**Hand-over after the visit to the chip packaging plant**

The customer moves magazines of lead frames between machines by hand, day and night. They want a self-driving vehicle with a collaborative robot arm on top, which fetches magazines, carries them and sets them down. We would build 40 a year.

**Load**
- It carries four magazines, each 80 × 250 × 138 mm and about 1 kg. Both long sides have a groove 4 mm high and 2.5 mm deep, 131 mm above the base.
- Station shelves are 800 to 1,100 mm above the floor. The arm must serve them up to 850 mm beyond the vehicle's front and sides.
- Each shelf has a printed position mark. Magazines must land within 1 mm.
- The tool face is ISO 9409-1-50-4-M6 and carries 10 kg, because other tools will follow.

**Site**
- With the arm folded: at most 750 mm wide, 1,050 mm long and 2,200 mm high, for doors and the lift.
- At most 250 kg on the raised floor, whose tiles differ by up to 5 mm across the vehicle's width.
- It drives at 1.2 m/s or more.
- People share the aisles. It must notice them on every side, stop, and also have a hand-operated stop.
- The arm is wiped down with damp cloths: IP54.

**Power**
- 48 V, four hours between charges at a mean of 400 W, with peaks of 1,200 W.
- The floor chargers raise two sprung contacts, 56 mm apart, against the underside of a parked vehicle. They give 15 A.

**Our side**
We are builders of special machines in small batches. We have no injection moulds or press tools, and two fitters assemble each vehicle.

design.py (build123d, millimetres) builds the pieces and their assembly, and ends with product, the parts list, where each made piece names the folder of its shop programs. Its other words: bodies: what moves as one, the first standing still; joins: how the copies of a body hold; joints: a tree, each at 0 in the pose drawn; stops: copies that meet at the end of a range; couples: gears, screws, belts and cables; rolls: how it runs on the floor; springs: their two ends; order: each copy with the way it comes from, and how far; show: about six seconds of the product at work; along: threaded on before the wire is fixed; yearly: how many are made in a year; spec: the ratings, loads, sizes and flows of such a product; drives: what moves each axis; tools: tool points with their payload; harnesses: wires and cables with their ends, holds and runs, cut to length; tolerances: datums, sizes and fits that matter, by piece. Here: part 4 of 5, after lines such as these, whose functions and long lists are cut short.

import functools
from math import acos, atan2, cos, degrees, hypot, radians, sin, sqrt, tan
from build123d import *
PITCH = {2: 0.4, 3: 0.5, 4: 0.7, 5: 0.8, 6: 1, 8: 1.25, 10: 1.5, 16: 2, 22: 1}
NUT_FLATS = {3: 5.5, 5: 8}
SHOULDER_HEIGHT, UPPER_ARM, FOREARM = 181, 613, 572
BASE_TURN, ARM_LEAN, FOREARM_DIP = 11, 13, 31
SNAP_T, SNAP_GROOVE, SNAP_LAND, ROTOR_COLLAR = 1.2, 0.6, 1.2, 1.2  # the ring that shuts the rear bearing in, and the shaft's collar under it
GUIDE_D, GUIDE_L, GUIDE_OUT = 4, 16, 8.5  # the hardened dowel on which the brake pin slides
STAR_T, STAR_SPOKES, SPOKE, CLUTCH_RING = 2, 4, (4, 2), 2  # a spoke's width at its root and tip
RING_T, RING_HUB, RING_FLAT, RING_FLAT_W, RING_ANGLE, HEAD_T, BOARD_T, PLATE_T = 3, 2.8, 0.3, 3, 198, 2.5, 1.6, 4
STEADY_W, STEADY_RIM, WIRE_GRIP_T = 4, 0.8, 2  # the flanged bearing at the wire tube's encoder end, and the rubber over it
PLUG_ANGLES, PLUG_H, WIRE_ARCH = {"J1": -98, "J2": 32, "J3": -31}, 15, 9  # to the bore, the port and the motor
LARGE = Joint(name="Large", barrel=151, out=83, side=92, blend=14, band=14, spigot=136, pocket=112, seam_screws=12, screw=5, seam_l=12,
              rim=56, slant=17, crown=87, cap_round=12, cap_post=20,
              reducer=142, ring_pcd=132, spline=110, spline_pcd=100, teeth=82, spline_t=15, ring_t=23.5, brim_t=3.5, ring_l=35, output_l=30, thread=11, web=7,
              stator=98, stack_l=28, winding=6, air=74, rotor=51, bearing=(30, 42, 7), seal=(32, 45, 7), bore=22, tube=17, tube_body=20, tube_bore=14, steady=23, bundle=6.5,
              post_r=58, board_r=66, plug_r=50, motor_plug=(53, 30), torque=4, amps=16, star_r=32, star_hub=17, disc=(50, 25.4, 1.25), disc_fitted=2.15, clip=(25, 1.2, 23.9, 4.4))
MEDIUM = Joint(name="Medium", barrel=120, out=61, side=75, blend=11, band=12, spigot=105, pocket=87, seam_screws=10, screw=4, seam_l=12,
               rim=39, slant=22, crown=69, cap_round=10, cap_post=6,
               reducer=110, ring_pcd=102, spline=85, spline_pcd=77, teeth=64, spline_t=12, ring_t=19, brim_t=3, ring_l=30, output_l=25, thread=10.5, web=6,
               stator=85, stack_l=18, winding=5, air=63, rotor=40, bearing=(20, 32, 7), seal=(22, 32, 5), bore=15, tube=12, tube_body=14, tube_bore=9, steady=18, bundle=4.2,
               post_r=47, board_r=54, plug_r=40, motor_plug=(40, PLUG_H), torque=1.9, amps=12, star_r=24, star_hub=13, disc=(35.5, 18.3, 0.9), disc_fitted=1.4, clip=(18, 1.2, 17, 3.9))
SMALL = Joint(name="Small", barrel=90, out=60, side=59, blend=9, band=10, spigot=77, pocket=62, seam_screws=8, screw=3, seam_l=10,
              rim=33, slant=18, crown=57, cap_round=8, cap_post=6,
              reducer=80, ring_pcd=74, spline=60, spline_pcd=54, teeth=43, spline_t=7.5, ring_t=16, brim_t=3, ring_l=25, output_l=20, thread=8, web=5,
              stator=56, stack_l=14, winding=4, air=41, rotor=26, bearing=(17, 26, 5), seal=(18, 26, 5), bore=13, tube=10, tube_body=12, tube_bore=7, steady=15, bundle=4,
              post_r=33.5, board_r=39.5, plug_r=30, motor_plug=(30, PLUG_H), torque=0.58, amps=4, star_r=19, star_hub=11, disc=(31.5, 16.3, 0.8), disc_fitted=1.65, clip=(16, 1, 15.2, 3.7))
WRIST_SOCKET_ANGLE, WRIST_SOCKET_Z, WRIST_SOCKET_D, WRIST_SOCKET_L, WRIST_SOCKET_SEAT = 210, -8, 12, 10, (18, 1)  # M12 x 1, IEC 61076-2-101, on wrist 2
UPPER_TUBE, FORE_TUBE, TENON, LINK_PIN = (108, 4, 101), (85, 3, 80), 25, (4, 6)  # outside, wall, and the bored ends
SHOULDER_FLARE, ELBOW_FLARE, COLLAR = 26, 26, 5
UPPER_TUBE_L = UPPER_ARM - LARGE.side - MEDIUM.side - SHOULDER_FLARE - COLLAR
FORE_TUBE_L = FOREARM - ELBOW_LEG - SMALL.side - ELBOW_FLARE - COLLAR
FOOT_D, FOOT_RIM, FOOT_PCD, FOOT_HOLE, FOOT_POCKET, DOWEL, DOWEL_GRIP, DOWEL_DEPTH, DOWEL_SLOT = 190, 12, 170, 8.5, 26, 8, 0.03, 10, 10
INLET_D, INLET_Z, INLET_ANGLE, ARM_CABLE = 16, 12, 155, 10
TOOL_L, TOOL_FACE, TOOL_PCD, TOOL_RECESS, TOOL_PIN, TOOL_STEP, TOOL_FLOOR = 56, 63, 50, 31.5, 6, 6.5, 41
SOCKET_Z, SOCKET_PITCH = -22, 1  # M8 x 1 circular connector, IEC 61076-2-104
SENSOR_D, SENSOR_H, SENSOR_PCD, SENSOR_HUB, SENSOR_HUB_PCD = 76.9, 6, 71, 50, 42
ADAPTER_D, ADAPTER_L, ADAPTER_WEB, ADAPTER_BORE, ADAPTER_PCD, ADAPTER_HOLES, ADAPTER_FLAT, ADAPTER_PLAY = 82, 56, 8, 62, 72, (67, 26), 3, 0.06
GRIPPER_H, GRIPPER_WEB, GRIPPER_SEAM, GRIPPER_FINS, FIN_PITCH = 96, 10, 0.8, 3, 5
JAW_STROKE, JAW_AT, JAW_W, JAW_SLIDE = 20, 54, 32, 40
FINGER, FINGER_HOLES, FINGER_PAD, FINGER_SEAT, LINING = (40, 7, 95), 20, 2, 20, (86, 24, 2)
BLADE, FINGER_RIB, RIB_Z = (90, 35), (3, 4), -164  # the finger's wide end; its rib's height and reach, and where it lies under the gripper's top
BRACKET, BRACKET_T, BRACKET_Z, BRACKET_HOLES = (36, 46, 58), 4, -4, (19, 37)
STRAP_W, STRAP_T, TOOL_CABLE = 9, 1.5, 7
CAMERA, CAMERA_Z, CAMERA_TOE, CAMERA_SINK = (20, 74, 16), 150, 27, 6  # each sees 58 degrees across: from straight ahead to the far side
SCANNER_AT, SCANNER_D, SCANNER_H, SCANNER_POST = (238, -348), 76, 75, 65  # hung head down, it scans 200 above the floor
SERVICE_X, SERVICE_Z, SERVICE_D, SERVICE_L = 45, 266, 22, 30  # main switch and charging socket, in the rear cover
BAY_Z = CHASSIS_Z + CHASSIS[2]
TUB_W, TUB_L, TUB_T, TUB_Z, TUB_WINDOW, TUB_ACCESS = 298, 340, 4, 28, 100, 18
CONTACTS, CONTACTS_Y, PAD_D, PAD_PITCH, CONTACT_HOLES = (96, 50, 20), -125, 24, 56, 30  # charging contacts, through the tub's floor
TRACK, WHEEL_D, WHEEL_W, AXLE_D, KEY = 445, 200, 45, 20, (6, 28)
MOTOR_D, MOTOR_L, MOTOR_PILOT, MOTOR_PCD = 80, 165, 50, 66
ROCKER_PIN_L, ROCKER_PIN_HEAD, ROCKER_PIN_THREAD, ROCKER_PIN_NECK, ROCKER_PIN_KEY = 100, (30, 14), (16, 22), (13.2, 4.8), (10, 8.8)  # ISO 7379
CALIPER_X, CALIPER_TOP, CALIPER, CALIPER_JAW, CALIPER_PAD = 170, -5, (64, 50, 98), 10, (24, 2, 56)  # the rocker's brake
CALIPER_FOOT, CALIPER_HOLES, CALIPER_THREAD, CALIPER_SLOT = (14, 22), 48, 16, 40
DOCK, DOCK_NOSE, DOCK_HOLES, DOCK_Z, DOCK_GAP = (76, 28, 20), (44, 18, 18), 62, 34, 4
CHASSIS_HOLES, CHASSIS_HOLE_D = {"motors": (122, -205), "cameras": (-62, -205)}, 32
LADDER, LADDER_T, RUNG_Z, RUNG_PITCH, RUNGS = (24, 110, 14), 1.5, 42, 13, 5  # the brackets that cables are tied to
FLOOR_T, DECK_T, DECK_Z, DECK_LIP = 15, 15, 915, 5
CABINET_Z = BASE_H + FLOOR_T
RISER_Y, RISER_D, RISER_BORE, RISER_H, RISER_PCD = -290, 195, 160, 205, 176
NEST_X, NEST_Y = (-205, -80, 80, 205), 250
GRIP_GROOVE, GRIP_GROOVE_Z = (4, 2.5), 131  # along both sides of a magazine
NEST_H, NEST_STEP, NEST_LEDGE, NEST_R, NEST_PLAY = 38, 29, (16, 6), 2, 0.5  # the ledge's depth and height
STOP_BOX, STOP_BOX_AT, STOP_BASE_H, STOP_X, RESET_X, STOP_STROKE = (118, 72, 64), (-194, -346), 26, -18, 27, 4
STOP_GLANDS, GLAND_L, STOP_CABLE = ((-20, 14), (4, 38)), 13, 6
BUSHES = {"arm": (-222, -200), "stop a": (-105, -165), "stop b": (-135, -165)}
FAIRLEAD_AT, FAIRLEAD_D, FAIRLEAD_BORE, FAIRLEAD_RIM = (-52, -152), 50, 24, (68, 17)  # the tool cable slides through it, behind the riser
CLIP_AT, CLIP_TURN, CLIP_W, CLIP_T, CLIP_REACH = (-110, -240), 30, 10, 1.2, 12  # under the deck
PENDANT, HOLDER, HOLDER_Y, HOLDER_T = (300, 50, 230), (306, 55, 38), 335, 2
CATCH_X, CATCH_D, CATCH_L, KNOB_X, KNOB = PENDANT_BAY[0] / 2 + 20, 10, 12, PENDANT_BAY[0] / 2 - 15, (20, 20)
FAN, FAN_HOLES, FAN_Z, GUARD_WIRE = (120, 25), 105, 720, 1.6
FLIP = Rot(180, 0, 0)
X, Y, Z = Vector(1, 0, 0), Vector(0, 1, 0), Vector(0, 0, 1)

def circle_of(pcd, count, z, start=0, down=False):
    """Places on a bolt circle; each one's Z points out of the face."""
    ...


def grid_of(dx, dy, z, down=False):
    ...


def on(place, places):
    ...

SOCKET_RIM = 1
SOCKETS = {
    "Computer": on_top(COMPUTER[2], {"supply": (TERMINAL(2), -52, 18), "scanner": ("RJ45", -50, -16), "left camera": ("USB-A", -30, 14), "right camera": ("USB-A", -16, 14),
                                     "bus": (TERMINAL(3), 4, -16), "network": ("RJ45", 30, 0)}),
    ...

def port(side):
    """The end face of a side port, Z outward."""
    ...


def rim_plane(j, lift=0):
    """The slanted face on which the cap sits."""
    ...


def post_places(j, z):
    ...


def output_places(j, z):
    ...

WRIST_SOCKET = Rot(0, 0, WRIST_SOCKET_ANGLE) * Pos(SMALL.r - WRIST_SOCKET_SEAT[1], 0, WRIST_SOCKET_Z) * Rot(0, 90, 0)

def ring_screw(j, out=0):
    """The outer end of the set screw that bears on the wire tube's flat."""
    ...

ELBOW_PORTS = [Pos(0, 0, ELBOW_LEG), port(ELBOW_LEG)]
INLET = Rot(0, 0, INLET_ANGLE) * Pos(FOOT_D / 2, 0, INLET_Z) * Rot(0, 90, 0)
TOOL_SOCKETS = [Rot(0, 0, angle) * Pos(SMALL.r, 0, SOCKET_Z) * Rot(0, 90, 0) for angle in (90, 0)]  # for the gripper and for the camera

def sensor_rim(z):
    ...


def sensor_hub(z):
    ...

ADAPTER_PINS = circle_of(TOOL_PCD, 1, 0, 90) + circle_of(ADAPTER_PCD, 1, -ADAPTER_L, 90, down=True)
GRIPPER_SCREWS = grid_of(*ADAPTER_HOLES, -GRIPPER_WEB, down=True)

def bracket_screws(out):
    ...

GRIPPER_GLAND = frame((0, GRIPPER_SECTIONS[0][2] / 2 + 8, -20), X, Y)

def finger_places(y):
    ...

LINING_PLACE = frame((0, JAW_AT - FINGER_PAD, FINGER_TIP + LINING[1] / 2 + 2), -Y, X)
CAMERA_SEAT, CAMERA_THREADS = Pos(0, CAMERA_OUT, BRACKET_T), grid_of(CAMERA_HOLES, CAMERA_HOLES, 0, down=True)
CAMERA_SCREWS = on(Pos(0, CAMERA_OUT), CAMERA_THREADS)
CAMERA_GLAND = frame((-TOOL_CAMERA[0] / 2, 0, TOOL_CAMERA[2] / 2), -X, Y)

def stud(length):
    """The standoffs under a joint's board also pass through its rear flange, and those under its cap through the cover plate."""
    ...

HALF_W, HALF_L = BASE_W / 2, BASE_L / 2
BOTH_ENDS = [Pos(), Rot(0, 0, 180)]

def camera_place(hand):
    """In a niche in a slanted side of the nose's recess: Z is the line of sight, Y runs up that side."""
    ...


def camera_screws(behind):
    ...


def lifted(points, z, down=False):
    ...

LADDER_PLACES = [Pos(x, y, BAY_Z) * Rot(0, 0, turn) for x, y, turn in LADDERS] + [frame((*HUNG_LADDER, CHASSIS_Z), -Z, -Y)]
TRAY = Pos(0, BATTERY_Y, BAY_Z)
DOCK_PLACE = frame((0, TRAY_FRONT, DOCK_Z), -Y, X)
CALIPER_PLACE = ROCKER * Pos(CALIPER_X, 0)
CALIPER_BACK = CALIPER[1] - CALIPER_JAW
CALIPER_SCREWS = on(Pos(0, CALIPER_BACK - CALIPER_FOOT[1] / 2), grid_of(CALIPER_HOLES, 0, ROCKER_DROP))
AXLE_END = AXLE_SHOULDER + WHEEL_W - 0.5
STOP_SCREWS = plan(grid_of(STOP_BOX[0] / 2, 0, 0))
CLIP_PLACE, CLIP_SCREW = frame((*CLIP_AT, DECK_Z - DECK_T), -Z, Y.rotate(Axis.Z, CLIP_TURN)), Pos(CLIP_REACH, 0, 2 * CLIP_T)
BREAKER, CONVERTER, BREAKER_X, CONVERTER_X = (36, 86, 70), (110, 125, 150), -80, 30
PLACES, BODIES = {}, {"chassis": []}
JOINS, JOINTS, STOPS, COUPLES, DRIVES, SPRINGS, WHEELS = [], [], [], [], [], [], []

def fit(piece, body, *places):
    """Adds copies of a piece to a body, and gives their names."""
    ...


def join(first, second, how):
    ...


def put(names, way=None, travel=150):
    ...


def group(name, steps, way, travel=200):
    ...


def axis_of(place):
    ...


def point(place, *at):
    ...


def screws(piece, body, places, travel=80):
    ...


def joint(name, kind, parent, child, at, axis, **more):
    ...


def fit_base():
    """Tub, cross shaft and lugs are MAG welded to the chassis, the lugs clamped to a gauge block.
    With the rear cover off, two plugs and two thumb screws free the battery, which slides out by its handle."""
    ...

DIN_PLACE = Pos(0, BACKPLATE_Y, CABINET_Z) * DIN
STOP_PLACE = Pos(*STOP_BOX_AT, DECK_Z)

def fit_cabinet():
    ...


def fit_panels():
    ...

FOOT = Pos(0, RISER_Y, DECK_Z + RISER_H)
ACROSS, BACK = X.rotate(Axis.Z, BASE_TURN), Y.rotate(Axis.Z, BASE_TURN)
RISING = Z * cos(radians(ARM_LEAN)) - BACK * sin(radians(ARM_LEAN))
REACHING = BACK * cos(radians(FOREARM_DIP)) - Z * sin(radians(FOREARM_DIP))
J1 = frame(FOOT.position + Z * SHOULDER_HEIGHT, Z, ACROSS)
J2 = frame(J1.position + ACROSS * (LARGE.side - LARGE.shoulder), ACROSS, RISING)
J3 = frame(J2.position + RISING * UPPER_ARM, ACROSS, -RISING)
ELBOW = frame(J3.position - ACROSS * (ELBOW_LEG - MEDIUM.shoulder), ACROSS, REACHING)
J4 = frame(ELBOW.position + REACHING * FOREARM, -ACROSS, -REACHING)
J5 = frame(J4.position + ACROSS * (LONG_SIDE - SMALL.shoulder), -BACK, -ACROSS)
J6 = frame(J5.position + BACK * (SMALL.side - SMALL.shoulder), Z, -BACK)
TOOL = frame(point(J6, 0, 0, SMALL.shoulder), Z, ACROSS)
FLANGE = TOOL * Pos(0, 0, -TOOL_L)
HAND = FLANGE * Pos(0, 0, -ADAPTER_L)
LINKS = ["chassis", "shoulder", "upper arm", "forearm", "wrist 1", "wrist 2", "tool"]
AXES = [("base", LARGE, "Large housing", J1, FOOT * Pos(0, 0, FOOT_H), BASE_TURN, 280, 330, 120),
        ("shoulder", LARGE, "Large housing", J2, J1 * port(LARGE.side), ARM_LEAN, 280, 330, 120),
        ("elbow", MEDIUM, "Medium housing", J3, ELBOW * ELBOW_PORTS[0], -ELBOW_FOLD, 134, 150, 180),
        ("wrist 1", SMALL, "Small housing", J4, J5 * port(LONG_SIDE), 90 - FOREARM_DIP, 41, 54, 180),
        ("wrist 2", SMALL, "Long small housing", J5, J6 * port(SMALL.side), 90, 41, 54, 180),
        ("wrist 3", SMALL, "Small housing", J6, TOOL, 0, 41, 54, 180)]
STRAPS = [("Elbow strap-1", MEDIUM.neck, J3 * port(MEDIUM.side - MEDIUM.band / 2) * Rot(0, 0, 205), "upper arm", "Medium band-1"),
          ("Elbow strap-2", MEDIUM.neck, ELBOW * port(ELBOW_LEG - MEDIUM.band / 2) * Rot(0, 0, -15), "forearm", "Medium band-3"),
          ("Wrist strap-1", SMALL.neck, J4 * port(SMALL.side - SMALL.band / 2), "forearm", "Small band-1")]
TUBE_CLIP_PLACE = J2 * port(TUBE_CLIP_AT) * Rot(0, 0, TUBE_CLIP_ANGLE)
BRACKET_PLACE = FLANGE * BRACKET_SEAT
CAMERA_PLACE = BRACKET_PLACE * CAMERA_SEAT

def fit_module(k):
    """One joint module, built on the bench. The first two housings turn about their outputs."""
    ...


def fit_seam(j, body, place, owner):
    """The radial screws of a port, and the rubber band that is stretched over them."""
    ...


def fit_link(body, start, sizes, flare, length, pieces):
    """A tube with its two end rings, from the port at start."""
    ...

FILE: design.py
def fit_tool():
    body = "tool"
    housing, top = fit("Tool housing", body, TOOL), SENSOR_H - TOOL_FLOOR
    wrist = [put(housing), put(fit("Force sensor", body, TOOL * Pos(0, 0, -TOOL_FLOOR)), Z), screws("Screw M3x10", body, on(TOOL, sensor_rim(top))),
             put(fit("Tool flange", body, TOOL), -Z), screws("Screw M4x12", body, on(TOOL, sensor_hub(top))),
             *[screws(piece, body, [TOOL * place]) for piece, place in zip(("Tool socket", "Camera socket"), TOOL_SOCKETS)]]
    adapter, dowels = fit("Tool adapter", body, FLANGE), fit("Dowel 6", body, *[FLANGE * p * Pos(0, 0, -6) for p in ADAPTER_PINS])
    join(adapter, dowels, "press")
    hands = on(HAND, BOTH_ENDS)
    gripper, jaws = fit("Gripper body", body, HAND), fit("Gripper jaw", "jaw 1", hands[0]) + fit("Gripper jaw", "jaw 2", hands[1])
    steps = [*group("tool flange", wrist, -Z, 60), *fit_seam(SMALL, body, TOOL, housing[0]), *group("adapter", [put(adapter), put(dowels[:1], Z), put(dowels[1:], -Z)], -Z, 60),
             screws("Screw M6x16", body, on(FLANGE, circle_of(TOOL_PCD, 4, -ADAPTER_WEB, 45, down=True))),
             put(gripper + jaws, -Z, 60), screws("Screw M5x20", body, on(HAND, GRIPPER_SCREWS), 120),
             put(fit("Camera bracket", body, BRACKET_PLACE), ACROSS, 40), screws("Button screw M5x10", body, on(BRACKET_PLACE, bracket_screws(BRACKET_T))),
             put(fit("Tool camera", body, CAMERA_PLACE), -Z, 100), screws("Button screw M4x10", body, on(BRACKET_PLACE, CAMERA_SCREWS), 40)]
    for k, (place, way) in enumerate(zip(hands, (-BACK, BACK))):
        jaw = f"jaw {k + 1}"
        joint(jaw, "slide", body, jaw, point(place, 0, JAW_AT, -GRIPPER_H), way, range=[0, JAW_STROKE])
        STOPS.extend([{"joint": jaw, "at": 0, "between": [jaws[k], gripper[0]]}, {"joint": jaw, "at": JAW_STROKE, "between": jaws}])
        finger, lining = fit("Finger", jaw, place), fit("Finger lining", jaw, place * LINING_PLACE)
        join(finger, lining, "glue")
        steps += [*group(f"finger {k + 1}", [put(finger), put(lining, way)], -way, 40), screws("Screw M5x16", jaw, on(place, finger_places(JAW_AT + FINGER[1])), 40)]
    COUPLES.append({"follows": "jaw 2", "drive": "jaw 1", "ratio": 1, "between": jaws[::-1], "unit": True})
    DRIVES.append({"joint": "jaw 1", "by": gripper + jaws[:1], "rated": 200, "peak": 200, "speed": 50, "brake": True})
    return steps


def fit_arm():
    foot, bush = fit("Foot", "chassis", FOOT), fit("Cable bush 10", "chassis", FOOT * INLET)
    join(foot, bush, "press")
    upper, fore = J2 * port(LARGE.side), ELBOW * ELBOW_PORTS[1]
    steps = [put(foot, Z), screws("Screw M8x30", "chassis", on(FOOT, circle_of(FOOT_PCD, 4, FOOT_RIM + 1, 45)), 130), put(bush, axis_of(INLET), 40),
             *group("base joint", fit_module(0), Z), *fit_seam(LARGE, "chassis", AXES[0][4], "Foot-1"),
             *group("shoulder joint", fit_module(1), ACROSS), *fit_seam(LARGE, "shoulder", AXES[1][4], "Large housing-1"),
             *fit_link("upper arm", upper * Rot(0, 0, 180), UPPER_TUBE, SHOULDER_FLARE, UPPER_TUBE_L, ("Shoulder cone", "Upper tube", "Upper collar")), *fit_seam(LARGE, "upper arm", upper, "Large housing-2"),
             *group("elbow joint", fit_module(2), RISING), *fit_seam(MEDIUM, "upper arm", J3 * port(MEDIUM.side), "Medium housing-1"),
             put(fit("Elbow", "forearm", ELBOW), -ACROSS), *fit_seam(MEDIUM, "forearm", AXES[2][4], "Elbow-1"),
             *fit_link("forearm", fore, FORE_TUBE, ELBOW_FLARE, FORE_TUBE_L, ("Elbow cone", "Forearm tube", "Forearm collar")), *fit_seam(MEDIUM, "forearm", fore, "Elbow-1"),
             *group("wrist 1 joint", fit_module(3), REACHING), *fit_seam(SMALL, "forearm", J4 * port(SMALL.side), "Small housing-1"),
             *group("wrist 2 joint", [*fit_module(4), screws("Wrist socket", "wrist 1", [J5 * WRIST_SOCKET])], ACROSS), *fit_seam(SMALL, "wrist 1", AXES[3][4], "Long small housing-1"),
             *group("wrist 3 joint", fit_module(5), BACK), *fit_seam(SMALL, "wrist 2", AXES[4][4], "Small housing-2"), *fit_tool()]
    for k, (_, j, _, home, *_) in enumerate(AXES):
        case, up = LINKS[k + (k < 2)], axis_of(home)
        steps += [put(fit(f"{j.name} gasket", case, home * rim_plane(j).location), up, 70), put(fit(f"{j.name} cap", case, home), up, 70),
                  screws("Sealing washer", case, on(home, post_places(j, j.cap_seat + 3)), 40), screws("Screw M3x8", case, on(home, post_places(j, j.cap_seat + 3.5)), 40)]
    for copy, _, place, body, limb in STRAPS:
        steps.append({"put": fit(copy[:-2], body, place), "in_place": "tied"})
        join([copy], [limb], "tie")  # closed by hook and loop
    clip = fit("Tube clip", "upper arm", TUBE_CLIP_PLACE)
    join(clip, ["Upper tube-1"], "glue")
    return [*steps, put(clip, TUBE_CLIP_PLACE.x_axis.direction, 30)]


def over_nest(lift):
    """The joint angles that hold the gripper square over the third nest."""
    groove, reach = DECK_Z + NEST_LEDGE[1] + GRIP_GROOVE_Z + lift, J6.position.Z - HAND.position.Z - RIB_Z
    x, y, rise = NEST_X[2], NEST_Y - RISER_Y, groove + reach - J1.position.Z
    across = (J6.position - J1.position).dot(ACROSS)
    back = sqrt(x * x + y * y - across * across)
    turn, run = degrees(atan2(y, x) - atan2(back, across)), back - (J6.position - J5.position).length
    span, slope = hypot(run, rise), degrees(atan2(rise, run))
    upper, fore = (degrees(acos((a * a + span * span - b * b) / (2 * a * span))) for a, b in ((UPPER_ARM, FOREARM), (FOREARM, UPPER_ARM)))
    shoulder, wrist = slope + upper - 90 - ARM_LEAN, FOREARM_DIP - fore + slope
    return {"base": turn - BASE_TURN, "shoulder": shoulder, "elbow": wrist - shoulder, "wrist 1": wrist, "wrist 3": 90 - turn}


ORDER = [*fit_base(), *fit_cabinet(), *fit_arm(), *fit_panels()]


# ================================================================ Wiring
# Rails
#   charge    contacts under the tub, 15 A, through the dock; socket in the rear cover, 10 A -> the battery's charge ports
#   48 V      battery, 34 Ah, 30 A fuse          -> its contactor, worked by the main switch -> dock -> power board J1, 25 A
#   WHEELS    48 V, fuse F1 20 A                 -> wheel controller, 10 A
#   CABINET   48 V, fuse F2 20 A                 -> breaker 20 A -> isolating converter 1000 W -> control box, 14 A
#   24 V      power board, 2 A, input fuse 1.5 A -> computer, safety controller with both scanners, router, four lamps
#   arm 48 V  control box, 13 A (20 A for seconds), switched and fused -> arm cable -> base and shoulder on doubled wires and contacts -> elbow, 8 A
#   WRIST     48 V, fuse F1 5 A of the elbow's board -> through the hollow shafts to the three wrists -> force sensor
#   12, 3.3 V two step-down converters on each joint board -> gate drivers, through the monitor's switch; both controllers, bus and read heads
# Loads and inputs
#   joint motors      J3 of the joint's board, by the stator's leads: 16, 12 and 4 A at rated, 19, 13.5 and 5.3 A at peak torque; thermistor on J5
#   joint brakes      Q7 of the joint's board, in series with the monitor's Q9; the solenoid and both read heads are soldered to it.
#                     Q7 pulls the 12 V coil in with 48 V for 50 ms, while the motor eases the star off the pin, and then chops it down to 9 V
#   wheel motors      wheel controller: one cable for the phases, one screened cable for encoder and brake
#   rocker brake      wheel controller, 0.45 A, in parallel with the wheels' brakes: it is open only while the base drives
#   wheel encoders    passed on to the safety controller, which limits the speed and picks the scanners' fields by speed and direction
#   gripper           24 V and RS-485 from the tool socket
#   tool camera       Ethernet with its supply from the control box's camera port: by the tool cable outside the arm to wrist 2, and on through both hollow shafts
#   scanners          two switched outputs and two pairs of field inputs each at the safety controller; data by Ethernet. Depth cameras: USB of the computer
#   stop button       two channels to the safety controller, which takes the wheels' torque off; two to the control box, which halts the arm and cuts arm 48 V
#   arm state         the control box tells the safety controller on two channels each of a stop (the pendant's too) and that the arm is stowed; else the wheels stay braked
#   fan, pendant      sockets on top of the control box

# Free lengths from plug or hold to the next
CUTS = {
    "battery": [225], "wheel supply": [75, 90], "computer supply": [95, 115], "safety supply": [85, 235, 70], "router supply": [110, 240, 85],
    "switch": [225], "charge": [215], "contacts": [300], "left lamps": [95, 90, 145, 240, 280, 125], "right lamp": [95, 95], "rear lamp": [135, 235, 280, 120],
    "left motor": [475], "left encoder": [485], "right motor": [345], "right encoder": [380], "rocker brake": [235], "left camera": [155, 305], "right camera": [265, 340],
    "front scanner": [345, 105], "front scanner data": [80, 385], "rear scanner": [79, 305, 270, 195, 190], "rear scanner data": [205],
    "wheel bus": [455], "torque off": [82, 85], "computer network": [95, 120], "cabinet supply": [355], "breaker": [155], "control box supply": [315],
    "arm network": [370], "arm interlock": [370], "base stop": [280, 990], "arm stop": [300, 460], "pendant": [4500], "fan": [230],
    **{f"{axis[0]} motor": [length] for axis, length in zip(AXES, (100, 100, 80, 75, 75, 75))}, **{f"{axis[0]} thermistor": [50] for axis in AXES},
    "arm cable": [355, 298, 39, 255, 65], "base to shoulder": [250, 65], "shoulder to elbow": [650], "elbow to wrist": [51, 765],
    "wrist 1 to 2": [41, 195], "wrist 2 to flange": [41, 148, 37, 41, 230, 90, 65], "tool socket": [27], "camera socket": [30], "gripper": [165], "tool camera": [130],
    "tool cable": [410, 2040, 238, 340, 450, 580],
}
HARNESSES = []
BOARDS = ["Large board-1", "Large board-2", "Medium board-1", "Small board-1", "Small board-2", "Small board-3"]
CAMERA_NETS, RJ45_PINS = "TD RD TD_N RD_N", (1, 3, 2, 6)  # 100BASE-TX on pins 1 to 4 of a D-coded plug, and on these of an RJ45


def socket(unit, name, copy=1, **more):
    kind, place = SOCKETS[unit][name]
    place = PLACES[unit][copy - 1] * place
    return {"on": f"{unit}-{copy}", "by": kind, "at": point(place, 0, 0, SOCKET_RIM), "out": axis_of(place), "row": place.x_axis.direction, **more}


def header(board, ref, **more):
    return {"board": board, "ref": ref, **more}


def lead(copy, at, out, by="lead", **more):
    return {"on": copy, "by": by, "at": at, "out": out, **more}


def gripped(copy, place, *at):
    return {"by": copy, "at": point(place, *at), "along": axis_of(place)}


def tie(bracket, rung, d, behind=False):
    """A cable tie that holds a bundle of diameter d to a rung."""
    place, off = LADDER_PLACES[bracket - 1], d / 2 + 0.2
    return {"tie": f"Tie bracket-{bracket}", "at": point(place, 0, LADDER_T + off if behind else -off, RUNG_Z + rung * RUNG_PITCH), "along": place.x_axis.direction}


def wires(*rows, ends="ab"):
    """rows: net, pin, pin, size and colour, amps."""
    return [[net, f"{ends[0]}.{a}", f"{ends[1]}.{b}", size, amps] for net, a, b, size, amps in rows]


def pair(net, size, amps, a=(1, 2), b=(1, 2), ends="ab"):
    return wires((net, a[0], b[0], f"{size} red", amps), ("GND", a[1], b[1], f"{size} black", amps), ends=ends)

def cable(kind, d, nets="", amps=0.1, ends="ab", pins=range(1, 9)):
    """pins: those of the nets at the first end; at the second they count from 1."""
    colours = ("brown", "blue", "white", "black", "grey", "pink", "green", "yellow")
    cores = [[net, str(pins[k]), str(k + 1), colours[k], 0.1 if net.startswith("BUS") else amps] for k, net in enumerate(nets.split())]
    return [{"kind": kind, "d": d, "from": ends[0], "to": ends[1], **({"cores": cores} if cores else {"amps": amps})}]


def harness(name, after, ends, *ways, cover=None, **contents):
    """The ends are called a, b, c and so on. Each way lists an end or hold, the points and holds that follow, and its last end."""
    holds, runs, cuts = {}, [], iter(CUTS.get(name, []))
    for way in ways:
        via = []
        for k, stop in enumerate(way):
            if isinstance(stop, dict):
                holds[f"h{len(holds) + 1}"] = stop
                stop = f"h{len(holds)}"
            via += [stop, next(cuts, 0)] if isinstance(stop, str) and k < len(way) - 1 else [stop]
        runs.append({"via": via, "cover": cover} if cover else via)
    HARNESSES.append({"name": name, "after": after, "ends": dict(zip("abcde", ends)), "holds": holds, "runs": runs, **contents})


def link(name, after, first, *way, **contents):
    harness(name, after, [first, way[-1]], ["a", *way[:-1], "b"], **contents)


def polar(home, r, angle, z):
    return point(home * Rot(0, 0, angle), r, 0, z)


def arch_z(j):
    return j.board + BOARD_T + PLUG_H + WIRE_ARCH


def down_the_bore(k):
    """From the plug J1 over the cover plate, into the rubber grip and through the wire tube."""
    j, home = AXES[k][1], AXES[k][3]
    grip = gripped(BOARDS[k].replace("board", "wire grip"), home, 0, 0, j.plate + PLATE_T + WIRE_GRIP_T / 2)
    return [polar(home, j.plug_r / 2, PLUG_ANGLES["J1"], arch_z(j) + 2), grip, point(home, 0, 0, j.spigot_end)]


def out_of_the_port(k):
    """From the plug J2 through the notches of board and rear flange."""
    j, home = AXES[k][1], AXES[k][3]
    return [polar(home, j.plug_r + 2, PLUG_ANGLES["J2"] / 2, arch_z(j)), point(home, j.can_r + 6, 4, j.board + 6), point(home, j.can_r + 6, 4, j.top + 6)]


def chain(size, amps, net="+48V", ends="ab"):
    return pair(net, f"{size} silicone", amps, ends=ends) + wires(("BUS_A", 3, 3, "AWG22 silicone white", 0.1), ("BUS_B", 4, 4, "AWG22 silicone black", 0.1), ends=ends)


def doubled_chain(amps, ends="ab"):
    return chain("AWG18", amps / 2, ends=ends) + pair("+48V", "AWG18 silicone", amps / 2, (5, 6), (5, 6), ends)


def ethernet(pin=1, ends="ab"):
    """Two twisted pairs, which also feed the camera, from a D-coded socket to four pins in a row. Listed as single wires"""
    rows = zip(CAMERA_NETS.split(), (0, 2, 1, 3), ("yellow", "white", "orange", "blue"))
    return wires(*[(net, k + 1, pin + place, f"AWG30 PTFE {colour}", 0.1) for k, (net, place, colour) in enumerate(rows)], ends=ends)


def deck_bush(copy, name):
    return gripped(copy, Pos(*BUSHES[name], DECK_Z), 0, 0, -6)


def wire_arm():
    for board, (name, j, _, home, *_) in zip(BOARDS, AXES):
        size, phases, pitch = {LARGE: ("AWG14 PTFE", "UVW", 2.6), MEDIUM: ("AWG18 PTFE", "UUVVWW", 1.75), SMALL: ("AWG22 silicone", "UVW", 2.4)}[j]
        stator, z, arch = board.replace("board", "stator"), j.stack + j.stack_l + j.winding / 2 + 0.5, arch_z(j) - PLUG_H + j.motor_plug[1]
        out, row, colours, plugged = home.x_axis.direction, home.y_axis.direction, dict(zip("UVW", ("red", "yellow", "blue"))), f"@{name} board"
        link(f"{name} motor", stator, lead(stator, point(home, j.stator / 2 - 2, -2, z), out, row=row, pitch=pitch),
             point(home, j.can_r + 6, -4, j.top + 4), point(home, j.can_r + 6, -4, j.board + 6), polar(home, j.plug_r + 2, PLUG_ANGLES["J3"] / 2, arch), header(board, "J3", after=plugged),
             wires=wires(*[(net, k + 1, k + 1, f"{size} {colours[net]}", j.amps / phases.count(net)) for k, net in enumerate(phases)]))
        link(f"{name} thermistor", stator, lead(stator, polar(home, j.stator / 2 - 2, degrees(11 / j.stator), z), out, row=row, pitch=1),
             point(home, j.can_r + 2, 2, j.top), point(home, j.can_r + 2, 0, j.board + 8), header(board, "J5", after=plugged), wires=pair("T_MOTOR", "AWG30 PTFE", 0.01))
    bore = [header(board, "J1", fitted_in_place=True, keyed="reaches no other socket") for board in BOARDS]
    side = [header(board, "J2", keyed="reaches no other socket") for board in BOARDS]
    inlet = FOOT * INLET
    cores = [("+48V", "red", 6.5), ("GND", "black", 6.5), ("BUS_A", "white 0.34 mm2", 0.1), ("BUS_B", "black 0.34 mm2", 0.1), ("+48V", "red", 6.5), ("GND", "black", 6.5)]
    harness("arm cable", "@base joint", [socket("Control box", "arm"), {"by": "strip", "at": point(inlet, 0, 0, -45), "along": -axis_of(inlet)}, bore[0]],
            ["a", (-215, -170, 700), deck_bush("Cable bush 10-1", "arm"), (-200, -205, 1030), (-155, -220, 1100), gripped("Cable bush 10-2", inlet, 0, 0, -6), "b"],
            ["b", point(FOOT, -8, 4, 40), *down_the_bore(0)[::-1], "c"],
            cables=[{"kind": "6xAWG18 screened cable", "d": ARM_CABLE, "from": "a", "to": "b", "cores": [[net, str(k + 1), str(k + 1), *core] for k, (net, *core) in enumerate(cores)]}],
            wires=doubled_chain(13, "bc"))
    link("base to shoulder", "@shoulder joint", side[0], *out_of_the_port(0), *down_the_bore(1)[::-1], bore[1], wires=doubled_chain(13))
    link("shoulder to elbow", "@elbow joint", side[1], *out_of_the_port(1), point(J2, 130, 0, 0), point(J3, 110, 0, 0), *out_of_the_port(2)[::-1], side[2],
         wires=chain("AWG16", 8), cover="twisted")
    link("elbow to wrist", "@wrist 1 joint", bore[2], *down_the_bore(2), point(ELBOW, 20, 0, 20), point(ELBOW, 110, 0, 0), point(J4, 80, 0, 0), *out_of_the_port(3)[::-1], side[3],
         wires=chain("AWG20", 4, "WRIST>+48V"))
    link("wrist 1 to 2", "@wrist 2 joint", bore[3], *down_the_bore(3), *out_of_the_port(4)[::-1], side[4], wires=chain("AWG22", 3))
    slack = [point(TOOL, *p) for p in ((6, -8, -19), (16, -20, -20), (0, -27, -20), (-12, -12, -20))]
    entry, gap, arch, outlets = J5 * WRIST_SOCKET, SMALL.board_r - 1, arch_z(SMALL), on(TOOL, TOOL_SOCKETS)
    up_the_wall = [polar(J5, r, WRIST_SOCKET_ANGLE, z) for r, z in ((SMALL.can_r + 4, WRIST_SOCKET_Z + 3), (gap, SMALL.can + 2), (gap, SMALL.board + BOARD_T), (18, arch))]
    crown, fork, notch = out_of_the_port(5)
    harness("wrist 2 to flange", "@wrist 3 joint",
            [bore[4], side[5] | {"fitted_in_place": True}, bore[5], socket("Force sensor", "chain", fitted_in_place=True), lead("Wrist socket-1", point(entry, 0, 0, -4.5), -axis_of(entry), row=BACK, pitch=0.7)],
            ["a", *down_the_bore(4), notch, {"at": fork, "along": axis_of(J6)}, crown, "b"], ["c", *down_the_bore(5), *slack, "d"],
            ["e", *up_the_wall, "h1"], ["h2", polar(J6, 25, 10, arch + 3), "h3"],
            wires=chain("AWG22", 3) + chain("AWG22", 1, ends="cd") + ethernet(5, "ed"))
    link("camera socket", "Camera socket-1", lead("Camera socket-1", point(outlets[1], 0, 0, -7), -ACROSS, row=BACK, pitch=0.9), socket("Force sensor", "camera", fitted_in_place=True), wires=ethernet())
    link("tool socket", "Tool socket-1", lead("Tool socket-1", point(outlets[0], 0, 0, -7), -BACK, row=ACROSS, pitch=0.9), socket("Force sensor", "tool", fitted_in_place=True),
         wires=wires(*[(net, k + 1, k + 1, f"AWG26 PTFE {colour}", 0.6) for k, (net, colour) in
                       enumerate(zip("BUS_A BUS_B DI1 DI0 POWER DO1 DO0 GND".split(), "white brown green yellow grey pink blue red".split()))]))
    straps = [gripped(copy, place, d / 2 + STRAP_T + TOOL_CABLE / 2, 0, 0) for copy, d, place, *_ in STRAPS]
    anchor = {"by": "Cable clip-1", "at": point(CLIP_PLACE, 0, 0, TOOL_CABLE / 2 + CLIP_T), "along": CLIP_PLACE.y_axis.direction}
    clip = gripped("Tube clip-1", TUBE_CLIP_PLACE, UPPER_TUBE[0] / 2 + STRAP_T + TOOL_CABLE / 2, 0, 0)
    bight = [(-210, -295, 820), (-250, -315, 620), (-220, -290, 460), (-150, -230, 410), (-70, -165, 490), (-50, -152, 700)]  # pays out for the turns of base and shoulder
    riser = [(*FAIRLEAD_AT, DECK_Z - 4), (5, -155, 975), (85, -200, 1000), (130, -280, 1110), (160, -335, 1230), (180, -360, 1365), (195, -370, 1490)]
    elbow = [(170, -462, 1876), (135, -470, 1932), (90, -440, 1968), (50, -388, 1955)]
    bow = [(-32, 150, 1625), (-42, 205, 1560), (-30, 195, 1485), (25, 150, 1452), (115, 140, 1452), (180, 140, 1510)]
    link("tool cable", "Tube clip-1", socket("Control box", "camera", keyed="labels", fitted_in_place=True), (50, -140, 780), anchor, *bight, *riser, clip,
         straps[0], *elbow, *straps[1:], *bow,
         lead("Wrist socket-1", point(entry, 0, 0, WRIST_SOCKET_L), axis_of(entry), "M12 4", exit=(entry * Rot(0, 0, -45)).x_axis.direction),
         cables=cable("2x2x0.34 screened twisted-pair robot cable", TOOL_CABLE, CAMERA_NETS, pins=RJ45_PINS))
    link("tool camera", "Tool camera-1", lead("Tool camera-1", point(CAMERA_PLACE * CAMERA_GLAND, 0, 0, GLAND_L), -BACK),
         lead("Camera socket-1", point(outlets[1], 0, 0, 9), ACROSS, "M8 4", exit=-BACK), cables=cable("2x2x0.14 screened twisted-pair cable", 4.5, CAMERA_NETS))
    link("gripper", "Gripper body-1", lead("Gripper body-1", point(HAND * GRIPPER_GLAND, 0, 0, GLAND_L + 5), ACROSS),
         lead("Tool socket-1", point(outlets[0], 0, 0, 9), BACK, "M8 8", exit=ACROSS), cables=cable("8x0.14 screened cable", 4.5, "BUS_A BUS_B DI1 DI0 POWER DO1 DO0 GND", 0.6))


def wire_base():
    after, board = "@tail", "Power board-1"
    link("battery", after, lead("Battery dock-1", point(TRAY * DOCK_PLACE, 8, 0, DOCK[2]), -Y, row=X, pitch=8), (2, -205, 255), header(board, "J1"), wires=pair("+48V", "AWG12 silicone", 25, b=(2, 1)))
    link("wheel supply", after, header(board, "J2", keyed="either socket serves"), tie(7, 2, 7.3), socket("Wheel controller", "supply"), wires=pair("WHEELS", "AWG14 silicone", 10, (2, 1), (2, 1)))
    link("computer supply", after, header(board, "J4"), tie(6, 2, 3.5), socket("Computer", "supply"), wires=pair("+24V", "AWG20", 1.1), cover="twisted")
    link("safety supply", after, header(board, "J5"), tie(7, 0, 3.5), (110, -150, 232), (135, -60, 236), tie(2, 1, 3.5), socket("Safety controller", "supply"),
         wires=pair("+24V", "AWG20", 0.6), cover="twisted")
    link("router supply", after, header(board, "J6", keyed="either socket serves"), tie(6, 0, 3.1), (-118, -150, 232), (-135, -60, 240), tie(1, 1, 3.1), socket("Router", "supply"),
         wires=pair("+24V", "AWG22", 0.2), cover="twisted")
    for name, unit, hand, contents in (("switch", "Main switch", 1, wires(("ON", 1, 1, "AWG22 silicone white", 0.1), ("ON_N", 2, 2, "AWG22 silicone blue", 0.1))),
                                       ("charge", "Charging socket", -1, pair("CHARGE", "AWG14 silicone", 10, b=(2, 1)))):
        place = PLACES[unit][0]  # with slack to draw the cover back and unplug it
        link(name, after, lead(f"{unit}-1", point(place, 0, 0, -SERVICE_L), -axis_of(place), row=X, pitch=5), (hand * 70, 335, 270), (hand * 88, 305, 250), (hand * 85, 305, 215),
             (hand * 60, 328, 212), socket("Battery", name, keyed="labels"), wires=contents, cover="twisted")
    lamps = [socket("Lamp", "supply", k + 1) for k in range(4)]
    harness("left lamps", after, [header(board, "J7", keyed="either socket serves"), lamps[0], lamps[3]],
            ["a", tie(8, 2, 2.5), "b"], ["a", tie(6, 4, 2.5), (-122, -150, 280), tie(1, 3, 2.5, behind=True), (-135, 150, 282), tie(3, 4, 2.5), "c"],
            wires=pair("+24V", "AWG24", 0.05) + pair("+24V", "AWG24", 0.05, ends="ac"))
    link("right lamp", after, header(board, "J8", keyed="either socket serves"), tie(9, 2, 2.5), lamps[1], wires=pair("+24V", "AWG24", 0.05))
    link("rear lamp", after, header(board, "J9", keyed="either socket serves"), tie(7, 4, 4), (125, -150, 280), tie(2, 4, 4, behind=True), (155, 150, 280), tie(4, 4, 4), lamps[2],
         wires=pair("+24V", "AWG24", 0.05), cover="sleeve")
    motors, cameras = (Vector(*CHASSIS_HOLES[name], BAY_Z) for name in ("motors", "cameras"))
    link("contacts", after, lead("Charging contacts-1", (-30, CONTACTS_Y - CONTACTS[1] / 2, TUB_Z + TUB_T + 12), -Y, row=X, pitch=6), (-40, -182, 85), cameras + Vector(0, 7, -20), cameras + Vector(5, 20, 35),
         socket("Battery dock", "charge", keyed="labels"), wires=pair("CHARGE", "AWG14 silicone", 15, b=(2, 1)), cover="twisted")
    for k, (side, hand) in enumerate((("left", -1), ("right", 1))):
        for name, x, y, contents in (("motor", 62, 5, cable("3x1 cable", 6.3, "U V W", 7)), ("encoder", 40, -5, cable("8x0.14 screened cable", 5.4, "+5V GND A B Z TEMP BRAKE BRAKE_N", 0.4))):
            hole, plug = motors + Vector(hand * 5, y), socket("Wheel controller", f"{side} {name}", keyed="labels")
            link(f"{side} {name}", after, lead(f"Gearmotor-{k + 1}", (hand * x, 3 - MOTOR_D / 2, WHEEL_D / 2), -Y), (70 + hand * 25, -165 + y, 112), hole - Z * 10, hole + Z * 50,
                 *[(hole + plug["at"]) / 2 + Z * 72] * (hand < 0), plug, cables=contents)
        eye, hole = camera_place(hand), cameras + Vector(hand * 5, -4)
        link(f"{side} camera", after, lead(f"Depth camera-{k + 1}", point(eye, 0, 0, -CAMERA[2]), -axis_of(eye), "USB-C", row=eye.y_axis.direction),
             (hand * 88, -300, 126), tie(11, 2 + k, 4), hole + Vector(-5, 32, -55), hole, hole + Z * 40, socket("Computer", f"{side} camera", keyed="either socket serves"), cables=cable("USB cable", 4, amps=0.5))
    hole = motors + X * 10
    link("rocker brake", after, lead("Rocker brake-1", point(CALIPER_PLACE, -CALIPER[0] / 2, CALIPER_BACK / 2, CALIPER_TOP - CALIPER[2] + 38), -X), (116, -206, 105), hole - Z * 10, hole + Z * 45,
         socket("Wheel controller", "rocker brake", keyed="labels"), cables=cable("2x0.25 cable", 4.2, "BRAKE BRAKE_N", 0.45))
    front, rear = ([lead(f"Scanner-{k + 1}", point(place, x, SCANNER_D / 2, 16), place.y_axis.direction) for x in (24, -24)] for k, place in enumerate(PLACES["Scanner"]))
    outputs, lan = cable("8x0.14 cable", 5, "+24V GND OSSD1 OSSD2 FIELD_A FIELD_A_N FIELD_B FIELD_B_N", 0.2), cable("Cat6 cable", 4.5)
    link("front scanner", after, front[1], (200, -250, 235), (205, -150, 245), (190, -60, 268), tie(2, 3, 5), socket("Safety controller", "front scanner", keyed="coding pins"), cables=outputs)
    link("front scanner data", after, front[0], tie(5, 0, 4.5), (80, -242, 278), (-80, -190, 283), socket("Computer", "scanner", keyed="labels"), cables=lan)
    link("rear scanner", after, rear[0], tie(3, 0, 5), (-118, 200, 235), (-122, 80, 240), tie(1, 2, 5), (-125, -70, 262), (-50, -122, 262), tie(10, 3, 5), (115, -85, 262),
         tie(2, 3, 5, behind=True), (150, 90, 283), socket("Safety controller", "rear scanner", keyed="coding pins"), cables=outputs)
    link("rear scanner data", after, rear[1], (-185, 240, 235), socket("Router", "scanner", keyed="either socket serves"), cables=lan)
    link("wheel bus", after, socket("Computer", "bus"), (-110, -172, 270), (110, -172, 280), socket("Wheel controller", "bus"), cables=cable("3x0.25 screened cable", 4.8, "CAN_H CAN_L GND"))
    link("torque off", after, socket("Safety controller", "wheels", keyed="coding pins"), tie(2, 2, 5), socket("Wheel controller", "stop"),
         cables=cable("8x0.14 cable", 5, "STO1 STO1_N STO2 STO2_N LEFT_A LEFT_B RIGHT_A RIGHT_B"))
    link("computer network", after, socket("Computer", "network", keyed="labels"), tie(1, 4, 4.5), socket("Router", "computer", keyed="either socket serves"), cables=lan)


def wire_cabinet():
    after, base = "@deck", {"after": "@tail"}

    def terminals(copy, size, x, way):
        return lead(copy, point(DIN_PLACE, x, -way * size[1] / 2, 35), Z * way, "ferrule", row=X, pitch=18)

    link("cabinet supply", after, header("Power board-1", "J3", keyed="either socket serves", **base), (-50, -190, 268), (-50, -168, 315), (-70, -240, 400),
         terminals("Breaker-1", BREAKER, BREAKER_X, -1), wires=pair("CABINET", "AWG12 silicone", 14, a=(2, 1)))
    link("breaker", after, terminals("Breaker-1", BREAKER, BREAKER_X, 1), (-40, -294, 625), terminals("Converter-1", CONVERTER, CONVERTER_X - 25, 1), wires=pair("+48V", "AWG12 silicone", 14))
    link("control box supply", after, terminals("Converter-1", CONVERTER, CONVERTER_X, -1), (CONVERTER_X, -200, 385), socket("Control box", "supply"), wires=pair("+48V", "AWG12 silicone", 14, b=(2, 1)))
    link("arm network", after, socket("Router", "arm", keyed="either socket serves", **base), (-185, 20, 266), (-185, -60, 276), (-185, -95, 345), socket("Control box", "network"), cables=cable("Cat6 cable", 4.5))
    link("arm interlock", after, socket("Safety controller", "arm", keyed="coding pins", **base), (175, 20, 280), (175, -50, 287), (170, -80, 350), socket("Control box", "safeguard", keyed="coding pins"),
         cables=cable("8x0.14 cable", 5, "IO_24V IO_0V SI0 SI1 STOPPED0 STOPPED1 STOWED0 STOWED1"))
    glands = [lead(f"Stop box {half}-1", point(STOP_PLACE, STOP_BOX[0] / 2 + GLAND_L, y, z), X) for half, (y, z) in zip(("base", "lid"), STOP_GLANDS)]
    link("base stop", after, glands[0], (-101, -335, 936), (-106, -230, 962), deck_bush("Cable bush 6-1", "stop a"), (-80, -110, 790), (170, -90, 560), (188, -85, 340), (188, -50, 286), (188, 20, 280),
         socket("Safety controller", "stop", fitted_in_place=True, **base), cables=cable("6x0.25 cable", STOP_CABLE, "E1 E1_N E2 E2_N RESET RESET_N"))
    link("arm stop", after, glands[1], (-102, -318, 955), (-128, -230, 975), deck_bush("Cable bush 6-2", "stop b"), (-135, -140, 620),
         socket("Control box", "stop", fitted_in_place=True, keyed="coding pins"), cables=cable("4x0.25 cable", STOP_CABLE, "EI0 EI0_N EI1 EI1_N"))
    coil = [(-140 * cos(radians(a)), 296 - a / 56, CABINET_Z + 146 + 140 * sin(radians(a))) for a in range(45, 1590, 45)]  # stands behind the holder
    link("pendant", after, lead("Pendant-1", (-PENDANT[0] / 2, HOLDER_Y, 400), -X), (-195, 325, 440), *coil, (120, 285, 720), (175, 275, 830), socket("Control box", "pendant"),
         cables=cable("8x0.14 screened cable", 5.4, amps=1))
    link("fan", "@rear wall", lead("Fan-1", (40, HALF_L - 18, FAN_Z + FAN[0] / 2), Z, row=X, pitch=2), (90, 310, 810), socket("Control box", "fan"), wires=pair("+24V", "AWG24", 0.13), cover="twisted")


wire_base()
wire_cabinet()
wire_arm()


# ================================================================ The list of pieces

def made(material, finish, **more):
    return {"material": material, "finish": finish, **more}


def bought(name, material, finish, grams, **more):
    return {"bought": name, "material": material, "finish": finish, "grams": grams, **more}


def threads(places, d, depth, male=False, pitch=None):
    return [{"male": male, "d": d, "pitch": pitch or PITCH[d], "from": p.position, "to": point(p, 0, 0, -depth)} for p in places]


def register(z, d, band, pin):
    """The face at z and the register on it are the datums; the dowel's hole, so far above that face, is held close to them."""
    face, skin = [TOOL_PCD / 2, 0, z], [-d / 2, 0, z + 1.5]
    return {"general": "ISO 2768-mK", "datums": [face, skin], "features": [{"at": skin, "size": band}, {"at": [0, TOOL_PCD / 2, z + pin], "position": 0.03}]}


def strap(length):
    return bought(f"hook-and-loop cable strap {STRAP_W} x {length}", "nylon webbing", "black fabric", length / 100)


def standoff(length, d=3):
    return bought(f"male-female hexagon standoff M{d} x {length} + {stud(length)}", "brass", "nickel", round(NUT_FLATS[d] ** 2 * length / 150, 1),
                  threads=threads([Pos()], d, stud(length), male=True) + threads([Pos(0, 0, length)], d, min(length - 0.5, d + 4)))


ALU, CAST, PROFILE, SHEET, STEEL = "aluminium 6061-T6", "aluminium A356", "aluminium 6063-T6", "aluminium 5052-H32", "mild steel S235"
BRIGHT, GREY, BLUE, SLATE, PALE, BLACK = "aluminium", "#4a4948 paint", "#7fa3b3 paint", "#2a2d36 plastic", "#b9b8b2 paint", "black paint"
SOLENOID = "pin brake solenoid 12 V 2 W, 72 ohm, 32 W for pull-in, stroke 2.5, board mounting"
HAND_UNIT = "parallel gripper with servo motor, rack and pinion, 24 V, 200 N, stroke 20 mm a jaw, with M8 lead"
CASTOR = "swivel castor, top plate 100 x 85, 125 x 34 polyurethane, 200 kg"
ROCKER_BRAKE = "spring-applied linear brake 48 V 21 W, floating caliper, holds 1400 N, with blade and lead"
GEARMOTOR = "brushless planetary gear motor 48 V 300 W, 20 to 1, 18 N m, with encoder and spring brake"
STATION = "emergency stop station 118 x 72, 40 mm head, 4 NC, with reset button and two leads"
TORQUE_HINGE = "torque hinge 40 x 40, left, 0.5 N m, for M4"


def module_pieces(j, size, reducer, motor, bearing):
    """reducer, motor and bearing: their grams."""
    gear = f"strain wave reducer, high-torque hat unit {size} with crossed roller bearing, 100 to 1"
    drive = f"frameless torque motor {j.stator} x {j.stack_l}, bore {j.rotor}, {j.torque} N m at {j.amps} A, 48 V, with thermistor"
    ball = "sealed thin section ball bearing {} x {} x {}".format(*j.bearing)
    steady = f"flanged thin section ball bearing {j.tube} x {j.steady} x {STEADY_W}"
    pieces = {
        "housing": made(CAST, GREY),
        "cap": made("PA12", BLUE),
        "gasket": made("foam", "black rubber"),
        "band": made("rubber EPDM", "black rubber"),
        "output flange": made(ALU, BRIGHT),
        "slide ring": made("PTFE", "white plastic"),
        "motor shaft": made("alloy steel 42CrMo4", "steel"),
        "wire tube": made(ALU, BRIGHT),
        "rear flange": made(ALU, BRIGHT),
        "brake star": made("spring steel", "steel"),
        "board": made("FR4", "green"),
        "cover plate": made(SHEET, BRIGHT),
        "wire grip": made("rubber EPDM", "black rubber"),
        "circular spline": bought(gear, "alloy steel", "steel", 0.37 * reducer, threads=threads(output_places(j, j.face + j.spline_t), j.screw, 10)),
        "output bearing": bought(gear, "bearing steel", "steel", 0.43 * reducer),
        "flexspline": bought(gear, "alloy steel", "steel", 0.12 * reducer),
        "wave generator": bought(gear, "alloy steel", "steel", 0.08 * reducer),
        "stator": bought(drive, "laminated steel and copper", "copper", 0.64 * motor),
        "rotor": bought(drive, "steel and magnets", "steel", 0.36 * motor),
        "bearing outer": bought(ball, "bearing steel", "steel", 0.6 * bearing),
        "bearing inner": bought(ball, "bearing steel", "steel", 0.4 * bearing),
        "tube bearing outer": bought(steady, "bearing steel", "steel", j.steady / 10),
        "tube bearing inner": bought(steady, "bearing steel", "steel", j.tube / 10),
        "snap ring": bought(f"snap ring without lugs for a {j.bearing[1]} mm bore, {SNAP_T} thick", "spring steel", "blackened steel", j.bearing[1] / 18, flexible=True),
        "clutch ring": bought(f"hardened spacer ring {j.clip[0]} x {j.bearing[0] + 4} x {CLUTCH_RING}, in steps of 0.05", "steel", "steel", j.clip[0] / 5),
        "seal": bought("shaft seal {} x {} x {}".format(*j.seal), "rubber NBR", "black rubber", bearing / 3),
        "wave washer": bought(f"wave washer for a {j.bearing[1]} mm bearing seat", "spring steel", "steel", 1, flexible=True),
        "disc spring": bought("disc spring DIN 2093 C, {} x {} x {}".format(*j.disc), "spring steel", "blackened steel", j.disc[0] ** 2 * j.disc[2] / 220, flexible=True),
        "circlip": bought("shaft circlip DIN 471 {} x {}".format(*j.clip), "spring steel", "blackened steel", j.clip[0] / 16, flexible=True),
        "motor encoder ring": bought(f"magnetic encoder ring {2 * j.ring_r}, bore {j.clip[0]}", "steel", "blackened steel", size / 2),
        "output encoder ring": bought(f"absolute magnetic encoder ring {2 * j.ring_r} on a hub, bore {j.tube}", "steel", "blackened steel", size, threads=threads([ring_screw(j, 0.5)], 2, 4.5)),
    }
    return {f"{j.name} {name}": entry for name, entry in pieces.items()}


PIECES = {
    **module_pieces(LARGE, 32, 2940, 1200, 26),
    **module_pieces(MEDIUM, 25, 1310, 650, 18),
    **module_pieces(SMALL, 17, 570, 210, 8),
    "Long small housing": made(CAST, GREY),
    "Brake spring": made("spring steel", "steel"),
    "Brake solenoid": bought(SOLENOID, "steel and copper", "zinc steel", 15),
    "Brake pin": bought(SOLENOID, "hardened steel", "steel", 4),
    "Brake guide": bought(f"hardened dowel pin ISO 8734, {GUIDE_D} x {GUIDE_L}", "hardened steel", "steel", 1.6),
    "Read head": bought("magnetic encoder read head 3.3 V, SPI, board mounting", "plastic", "brown plastic", 1),
    "Foot": made(ALU, BRIGHT),
    "Shoulder cone": made(ALU, BRIGHT),
    "Upper tube": made(ALU, BRIGHT),
    "Upper collar": made(ALU, BRIGHT),
    "Elbow": made(CAST, GREY),
    "Elbow cone": made(ALU, BRIGHT),
    "Forearm tube": made(ALU, BRIGHT),
    "Forearm collar": made(ALU, BRIGHT),
    "Tool housing": made(ALU, BRIGHT),
    "Tool flange": made(ALU, BRIGHT),
    "Force sensor": bought("sealed six-axis force and torque sensor with 24 V tool interface, Ethernet feed-through and 120 ohm bus termination, 48 V", "steel", BLACK, 150),
    "Tool socket": bought("M8 x 1 panel socket, 8 pins, with leads", "brass", "nickel", 5, threads=threads([Pos()], 8, 7, male=True, pitch=SOCKET_PITCH)),
    "Camera socket": bought("M8 x 1 panel socket, 4 pins, D-coded, with leads", "brass", "nickel", 5, threads=threads([Pos()], 8, 7, male=True, pitch=SOCKET_PITCH)),
    "Wrist socket": bought("M12 x 1 panel socket, 4 pins, D-coded, with leads", "brass", "nickel", 12, threads=threads([Pos()], WRIST_SOCKET_D, 4.5, male=True, pitch=SOCKET_PITCH)),
    "Tool adapter": made(ALU, BRIGHT),
    "Gripper body": bought(HAND_UNIT, "aluminium", BLACK, 1400),
    "Gripper jaw": bought(HAND_UNIT, "steel", "steel", 150, threads=threads(finger_places(JAW_AT), 5, 11)),
    "Finger": made(ALU, BRIGHT),
    "Finger lining": made("rubber NBR", "black rubber"),
    "Tube clip": bought("self-adhesive cable clip 7 mm, pad 16 x 30", "pa6", "black plastic", 1.5),
    "Elbow strap": strap(450),
    "Wrist strap": strap(350),
    "Camera bracket": made(SHEET, BRIGHT),
    "Tool camera": bought("Ethernet camera with lens and ring light, powered over its lead, 5 W", "aluminium", BLACK, 160, threads=threads(CAMERA_THREADS, 4, 8)),
    "Chassis": made("structural steel S355", BLACK),
    "Tub": made(STEEL, BLACK),
    "Cross shaft": made("structural steel S355", BLACK),
    "Bogie cheek": made(STEEL, BLACK),
    "Bogie arm": made(STEEL, BLACK),
    "Bogie hub": made(STEEL, BLACK),
    "Pivot bush": bought("flanged sintered bush 20 x 24 x 16", "sintered bronze", "bronze", 20),
    "End washer": bought("washer 8.4 x 28 x 3", "steel", "zinc steel", 13),
    "Gearmotor": bought(GEARMOTOR, "steel", BLACK, 3600, threads=threads(circle_of(MOTOR_PCD, 4, 0, 45), 6, 14)),
    "Gearmotor shaft": bought(GEARMOTOR, "steel", "steel", 350, threads=threads([Pos(0, 0, AXLE_END)], 8, 17)),
    "Key": bought("parallel key DIN 6885 A 6 x 6 x 28", "steel", "steel", 8),
    "Drive wheel": bought("drive wheel 200 x 45, polyurethane on a keyed hub, bore 20", "aluminium and polyurethane", "#303030 plastic", 1900),
    "Castor plate": bought(CASTOR, "steel", "zinc steel", 330),
    "Castor fork": bought(CASTOR, "steel", BLACK, 370),
    "Castor wheel": bought(CASTOR, "nylon and polyurethane", "#303030 plastic", 400),
    "Rocker": made(ALU, BRIGHT),
    "Front lug": made(STEEL, BLACK),
    "Rear lug": made(STEEL, BLACK),
    "Rocker pin": bought("shoulder screw 20 x 100, M16, ISO 7379, 12.9", "alloy steel 12.9", "blackened steel", 346,
                         threads=threads([Pos(0, 0, -ROCKER_PIN_NECK[1])], ROCKER_PIN_THREAD[0], ROCKER_PIN_THREAD[1] - ROCKER_PIN_NECK[1], male=True)),
    "Rocker brake": bought(ROCKER_BRAKE, "steel and copper", BLACK, 2400, threads=threads(CALIPER_SCREWS, 6, CALIPER_THREAD)),
    "Rocker brake blade": bought(ROCKER_BRAKE, "hardened stainless steel", "steel", 116),
    "Load post": made(ALU, BRIGHT),
    "Top plate": made(SHEET, BRIGHT),
    "Tie bracket": made(SHEET, BRIGHT),
    "Battery tray": made(SHEET, BRIGHT),
    "Battery": bought("slide-in lithium-ion battery 48 V 34 Ah with handle, protection, thermistor, switched charge ports, contactor and 30 A fuse", "aluminium", "#20456b paint", 14000),
    "Battery dock": bought("floating blind-mate battery connector, 60 V 50 A, with leads", "plastic", "black plastic", 90, threads=threads(grid_of(DOCK_HOLES, 0, 0, down=True), 4, 8)),
    "Charging contacts": bought("two-pole charging contact plate, 60 V 15 A, with leads", "plastic and brass", "black plastic", 180, threads=threads(grid_of(0, CONTACT_HOLES, 0, down=True), 4, 8)),
    "Power board": made("FR4", "green"),
    "Computer": bought("navigation computer with inertial sensor, 24 V 25 W", "aluminium", BLACK, 700),
    "Wheel controller": bought("two-axis motor controller 48 V 2 x 15 A with brake outputs, encoder pass-through and safe torque off", "aluminium", BRIGHT, 450),
    "Safety controller": bought("safety controller with speed monitor, 24 V 5 W", "plastic", "yellow plastic", 300),
    "Router": bought("wireless router 24 V 5 W", "plastic", "white plastic", 200),
    "Scanner": bought("safety laser scanner 270 degrees with switched fields, 24 V 4 W, with lead", "plastic", "black plastic", 670),
    "Depth camera": bought("USB depth camera 5 V 2 W", "aluminium", BLACK, 60, threads=threads(camera_screws(0), 3, 6)),
    "Lamp": bought("LED signal lamp 24 V 1 W", "PC", "white plastic", 12),
    "Main switch": bought("latching push button 22 mm, 48 V, with leads", "stainless steel", "steel", 30, threads=threads([Pos()], SERVICE_D, 14, male=True)),
    "Charging socket": bought("charging socket 22 mm, 60 V 15 A, touch-proof, with leads", "brass", "nickel", 35, threads=threads([Pos()], SERVICE_D, 14, male=True)),

    "Panel nut": bought("panel nut M22 x 1", "brass", "nickel", 5, threads=threads([Pos(0, 0, 3)], SERVICE_D, 3)),
    "Chassis grommet": bought("open grommet for a 32 mm hole", "rubber", "black rubber", 3),
    "Front cover": made("PA12", SLATE),
    "Rear cover": made("PA12", SLATE),
    "Corner cover": made("PA12", SLATE),
    "Scanner cover": made("PA12", SLATE),
    "Side cover": made("PA12", SLATE),
    "Cabinet floor": made(ALU, BLACK),
    "Post": made(PROFILE, PALE),
    "End sill": made(PROFILE, PALE),
    "Side sill": made(PROFILE, PALE),
    "End header": made(PROFILE, PALE),
    "Side header": made(PROFILE, PALE),
    "Front panel": made("stainless steel 304", "polished stainless steel"),
    "Rear panel": made("stainless steel 304", "polished stainless steel"),
    "Side panel": made("stainless steel 304", "polished stainless steel"),
    "Door": made("stainless steel 430", "polished stainless steel"),
    "Hinge pad": made(SHEET, BRIGHT),
    "Hinge fixed leaf": bought(TORQUE_HINGE, "zinc die-cast", BLACK, 38.5),
    "Hinge moving leaf": bought(TORQUE_HINGE, "zinc die-cast", BLACK, 26.6),
    "Edge trim": bought("U edge trim 6 x 4.5 for 1.5 mm sheet, cut to 1166", "rubber EPDM", "black rubber", 28),
    "Magnetic catch": bought("round magnetic catch with a threaded body, M10 x 12, 20 N", "brass", "nickel", 9, threads=threads([Pos()], CATCH_D, CATCH_L, male=True)),
    "Knob": bought("mushroom knob 20 x 20, M4 bush", "pa6", "black plastic", 6, threads=threads([FLIP], 4, KNOB[1] / 2)),
    "Deck": made(ALU, BRIGHT),
    "Bumper": made("foam", "#d8ac12 plastic"),
    "Riser plate": made(ALU, BRIGHT),
    "Riser tube": made(ALU, BRIGHT),
    "Riser flange": made(ALU, BRIGHT),
    "Nest stop": made(ALU, BRIGHT),
    "Nest guide": made(ALU, BRIGHT),
    "Magazine": bought("lead frame magazine 80 x 250 x 138", "aluminium", BRIGHT, 1000, prop=True),
    "Stop box base": bought(STATION, "PC", "black plastic", 110, threads=threads(lifted(STOP_SCREWS, 0, down=True), 4, 12)),
    "Stop box lid": bought(STATION, "PC", "#d9bd14 plastic", 150),
    "Stop button": bought(STATION, "PC", "#a01c24 plastic", 30),
    "Reset button": bought(STATION, "PC", "black plastic", 15),
    "Cable bush 10": bought("strain relief bush for a 16 mm hole and 10 mm cable", "rubber", "black rubber", 3),
    "Fairlead": bought("bell-mouthed cable bushing for a 50 mm hole, bore 24", "POM", "black plastic", 90),
    "Cable clip": bought("nylon P-clip 7 mm, 10 wide, M4, black", "pa6", "black plastic", 0.75, flexible=True),
    "Cable bush 6": bought("strain relief bush for a 16 mm hole and 6 mm cable", "rubber", "black rubber", 4),
    "Port plug": bought("closed grommet for a 35 mm hole", "rubber", "black rubber", 8),
    "Backplate": made(SHEET, BRIGHT),
    "DIN rail": bought("DIN rail 35 x 7.5 x 260", "steel", "zinc steel", 90),
    "Breaker": bought("two-pole DC circuit breaker 20 A with DIN rail clip", "plastic", "light grey plastic", 240),
    "Converter": bought("isolating DC converter 48 V to 48 V 1000 W with DIN rail clip", "aluminium", BRIGHT, 2200),
    "Control box": bought("arm control box 48 V DC with safety board, electronic 15 A fuse, bus termination, camera port and braking resistor", "steel", "grey paint", 12000),
    "Pendant holder": made(SHEET, BRIGHT),
    "Pendant": bought("teach pendant, 12 inch, with 4.5 m lead", "plastic", "dark grey plastic", 1600),
    "Fan": bought("fan 120 x 25, 24 V 3 W", "plastic", "black plastic", 160, threads=threads(grid_of(FAN_HOLES, FAN_HOLES, FAN[1]), 4, FAN[1])),
    "Fan guard": bought("wire finger guard 120 mm", "steel", "chrome", 30),
    "Insert M5": {"bought": "INSERT M5x8"},
    "Lock nut M4": {"bought": "ISO10511 M4"},
    "Nut M10": {"bought": "ISO4032 M10"},
    "Washer M8": {"bought": "ISO7089 M8"},
    "Sealing washer": {"bought": "NYLON M3"},
    "Set screw": {"bought": "ISO4026 M2x4"},
    "Dowel 8": {"bought": "ISO2338 8x20"},
    "Dowel 6": {"bought": "ISO2338 6x12"},
    "Dowel 4": {"bought": "ISO2338 4x6"},
    "Thumb screw": bought("knurled thumb screw DIN 464 M5 x 16", "steel", "zinc steel", 16, threads=threads([Pos()], 5, 16, male=True)),
    "Panel screw": {"bought": "ISO7380 M6x10", "finish": "blackened steel"},
    "Castor screw, thread lock": {"bought": "ISO4762 M8x20"},
    "Blade screw, thread lock": {"bought": "ISO4762 M6x16"},
    "Tapping screw": {"bought": "TAPPING 2.9x9.5"},
    "Button screw M4x8": {"bought": "ISO7380 M4x8"},
    "Button screw M4x10": {"bought": "ISO7380 M4x10"},
    "Button screw M5x10": {"bought": "ISO7380 M5x10"},
    "Button screw M5x16": {"bought": "ISO7380 M5x16"},
    "Screw M3x6": {"bought": "ISO4762 M3x6"},
    "Screw M3x8": {"bought": "ISO4762 M3x8"},
    "Screw M3x10": {"bought": "ISO4762 M3x10"},
    "Screw M3x20": {"bought": "ISO4762 M3x20"},
    "Screw M3x25": {"bought": "ISO4762 M3x25"},
    "Screw M4x12": {"bought": "ISO4762 M4x12"},
    "Screw M4x25": {"bought": "ISO4762 M4x25"},
    "Screw M4x30": {"bought": "ISO4762 M4x30"},
    "Screw M5x16": {"bought": "ISO4762 M5x16"},
    "Screw M5x20": {"bought": "ISO4762 M5x20"},
    "Screw M5x30": {"bought": "ISO4762 M5x30"},
    "Screw M5x35": {"bought": "ISO4762 M5x35"},
    "Screw M6x16": {"bought": "ISO4762 M6x16"},
    "Screw M6x20": {"bought": "ISO4762 M6x20"},
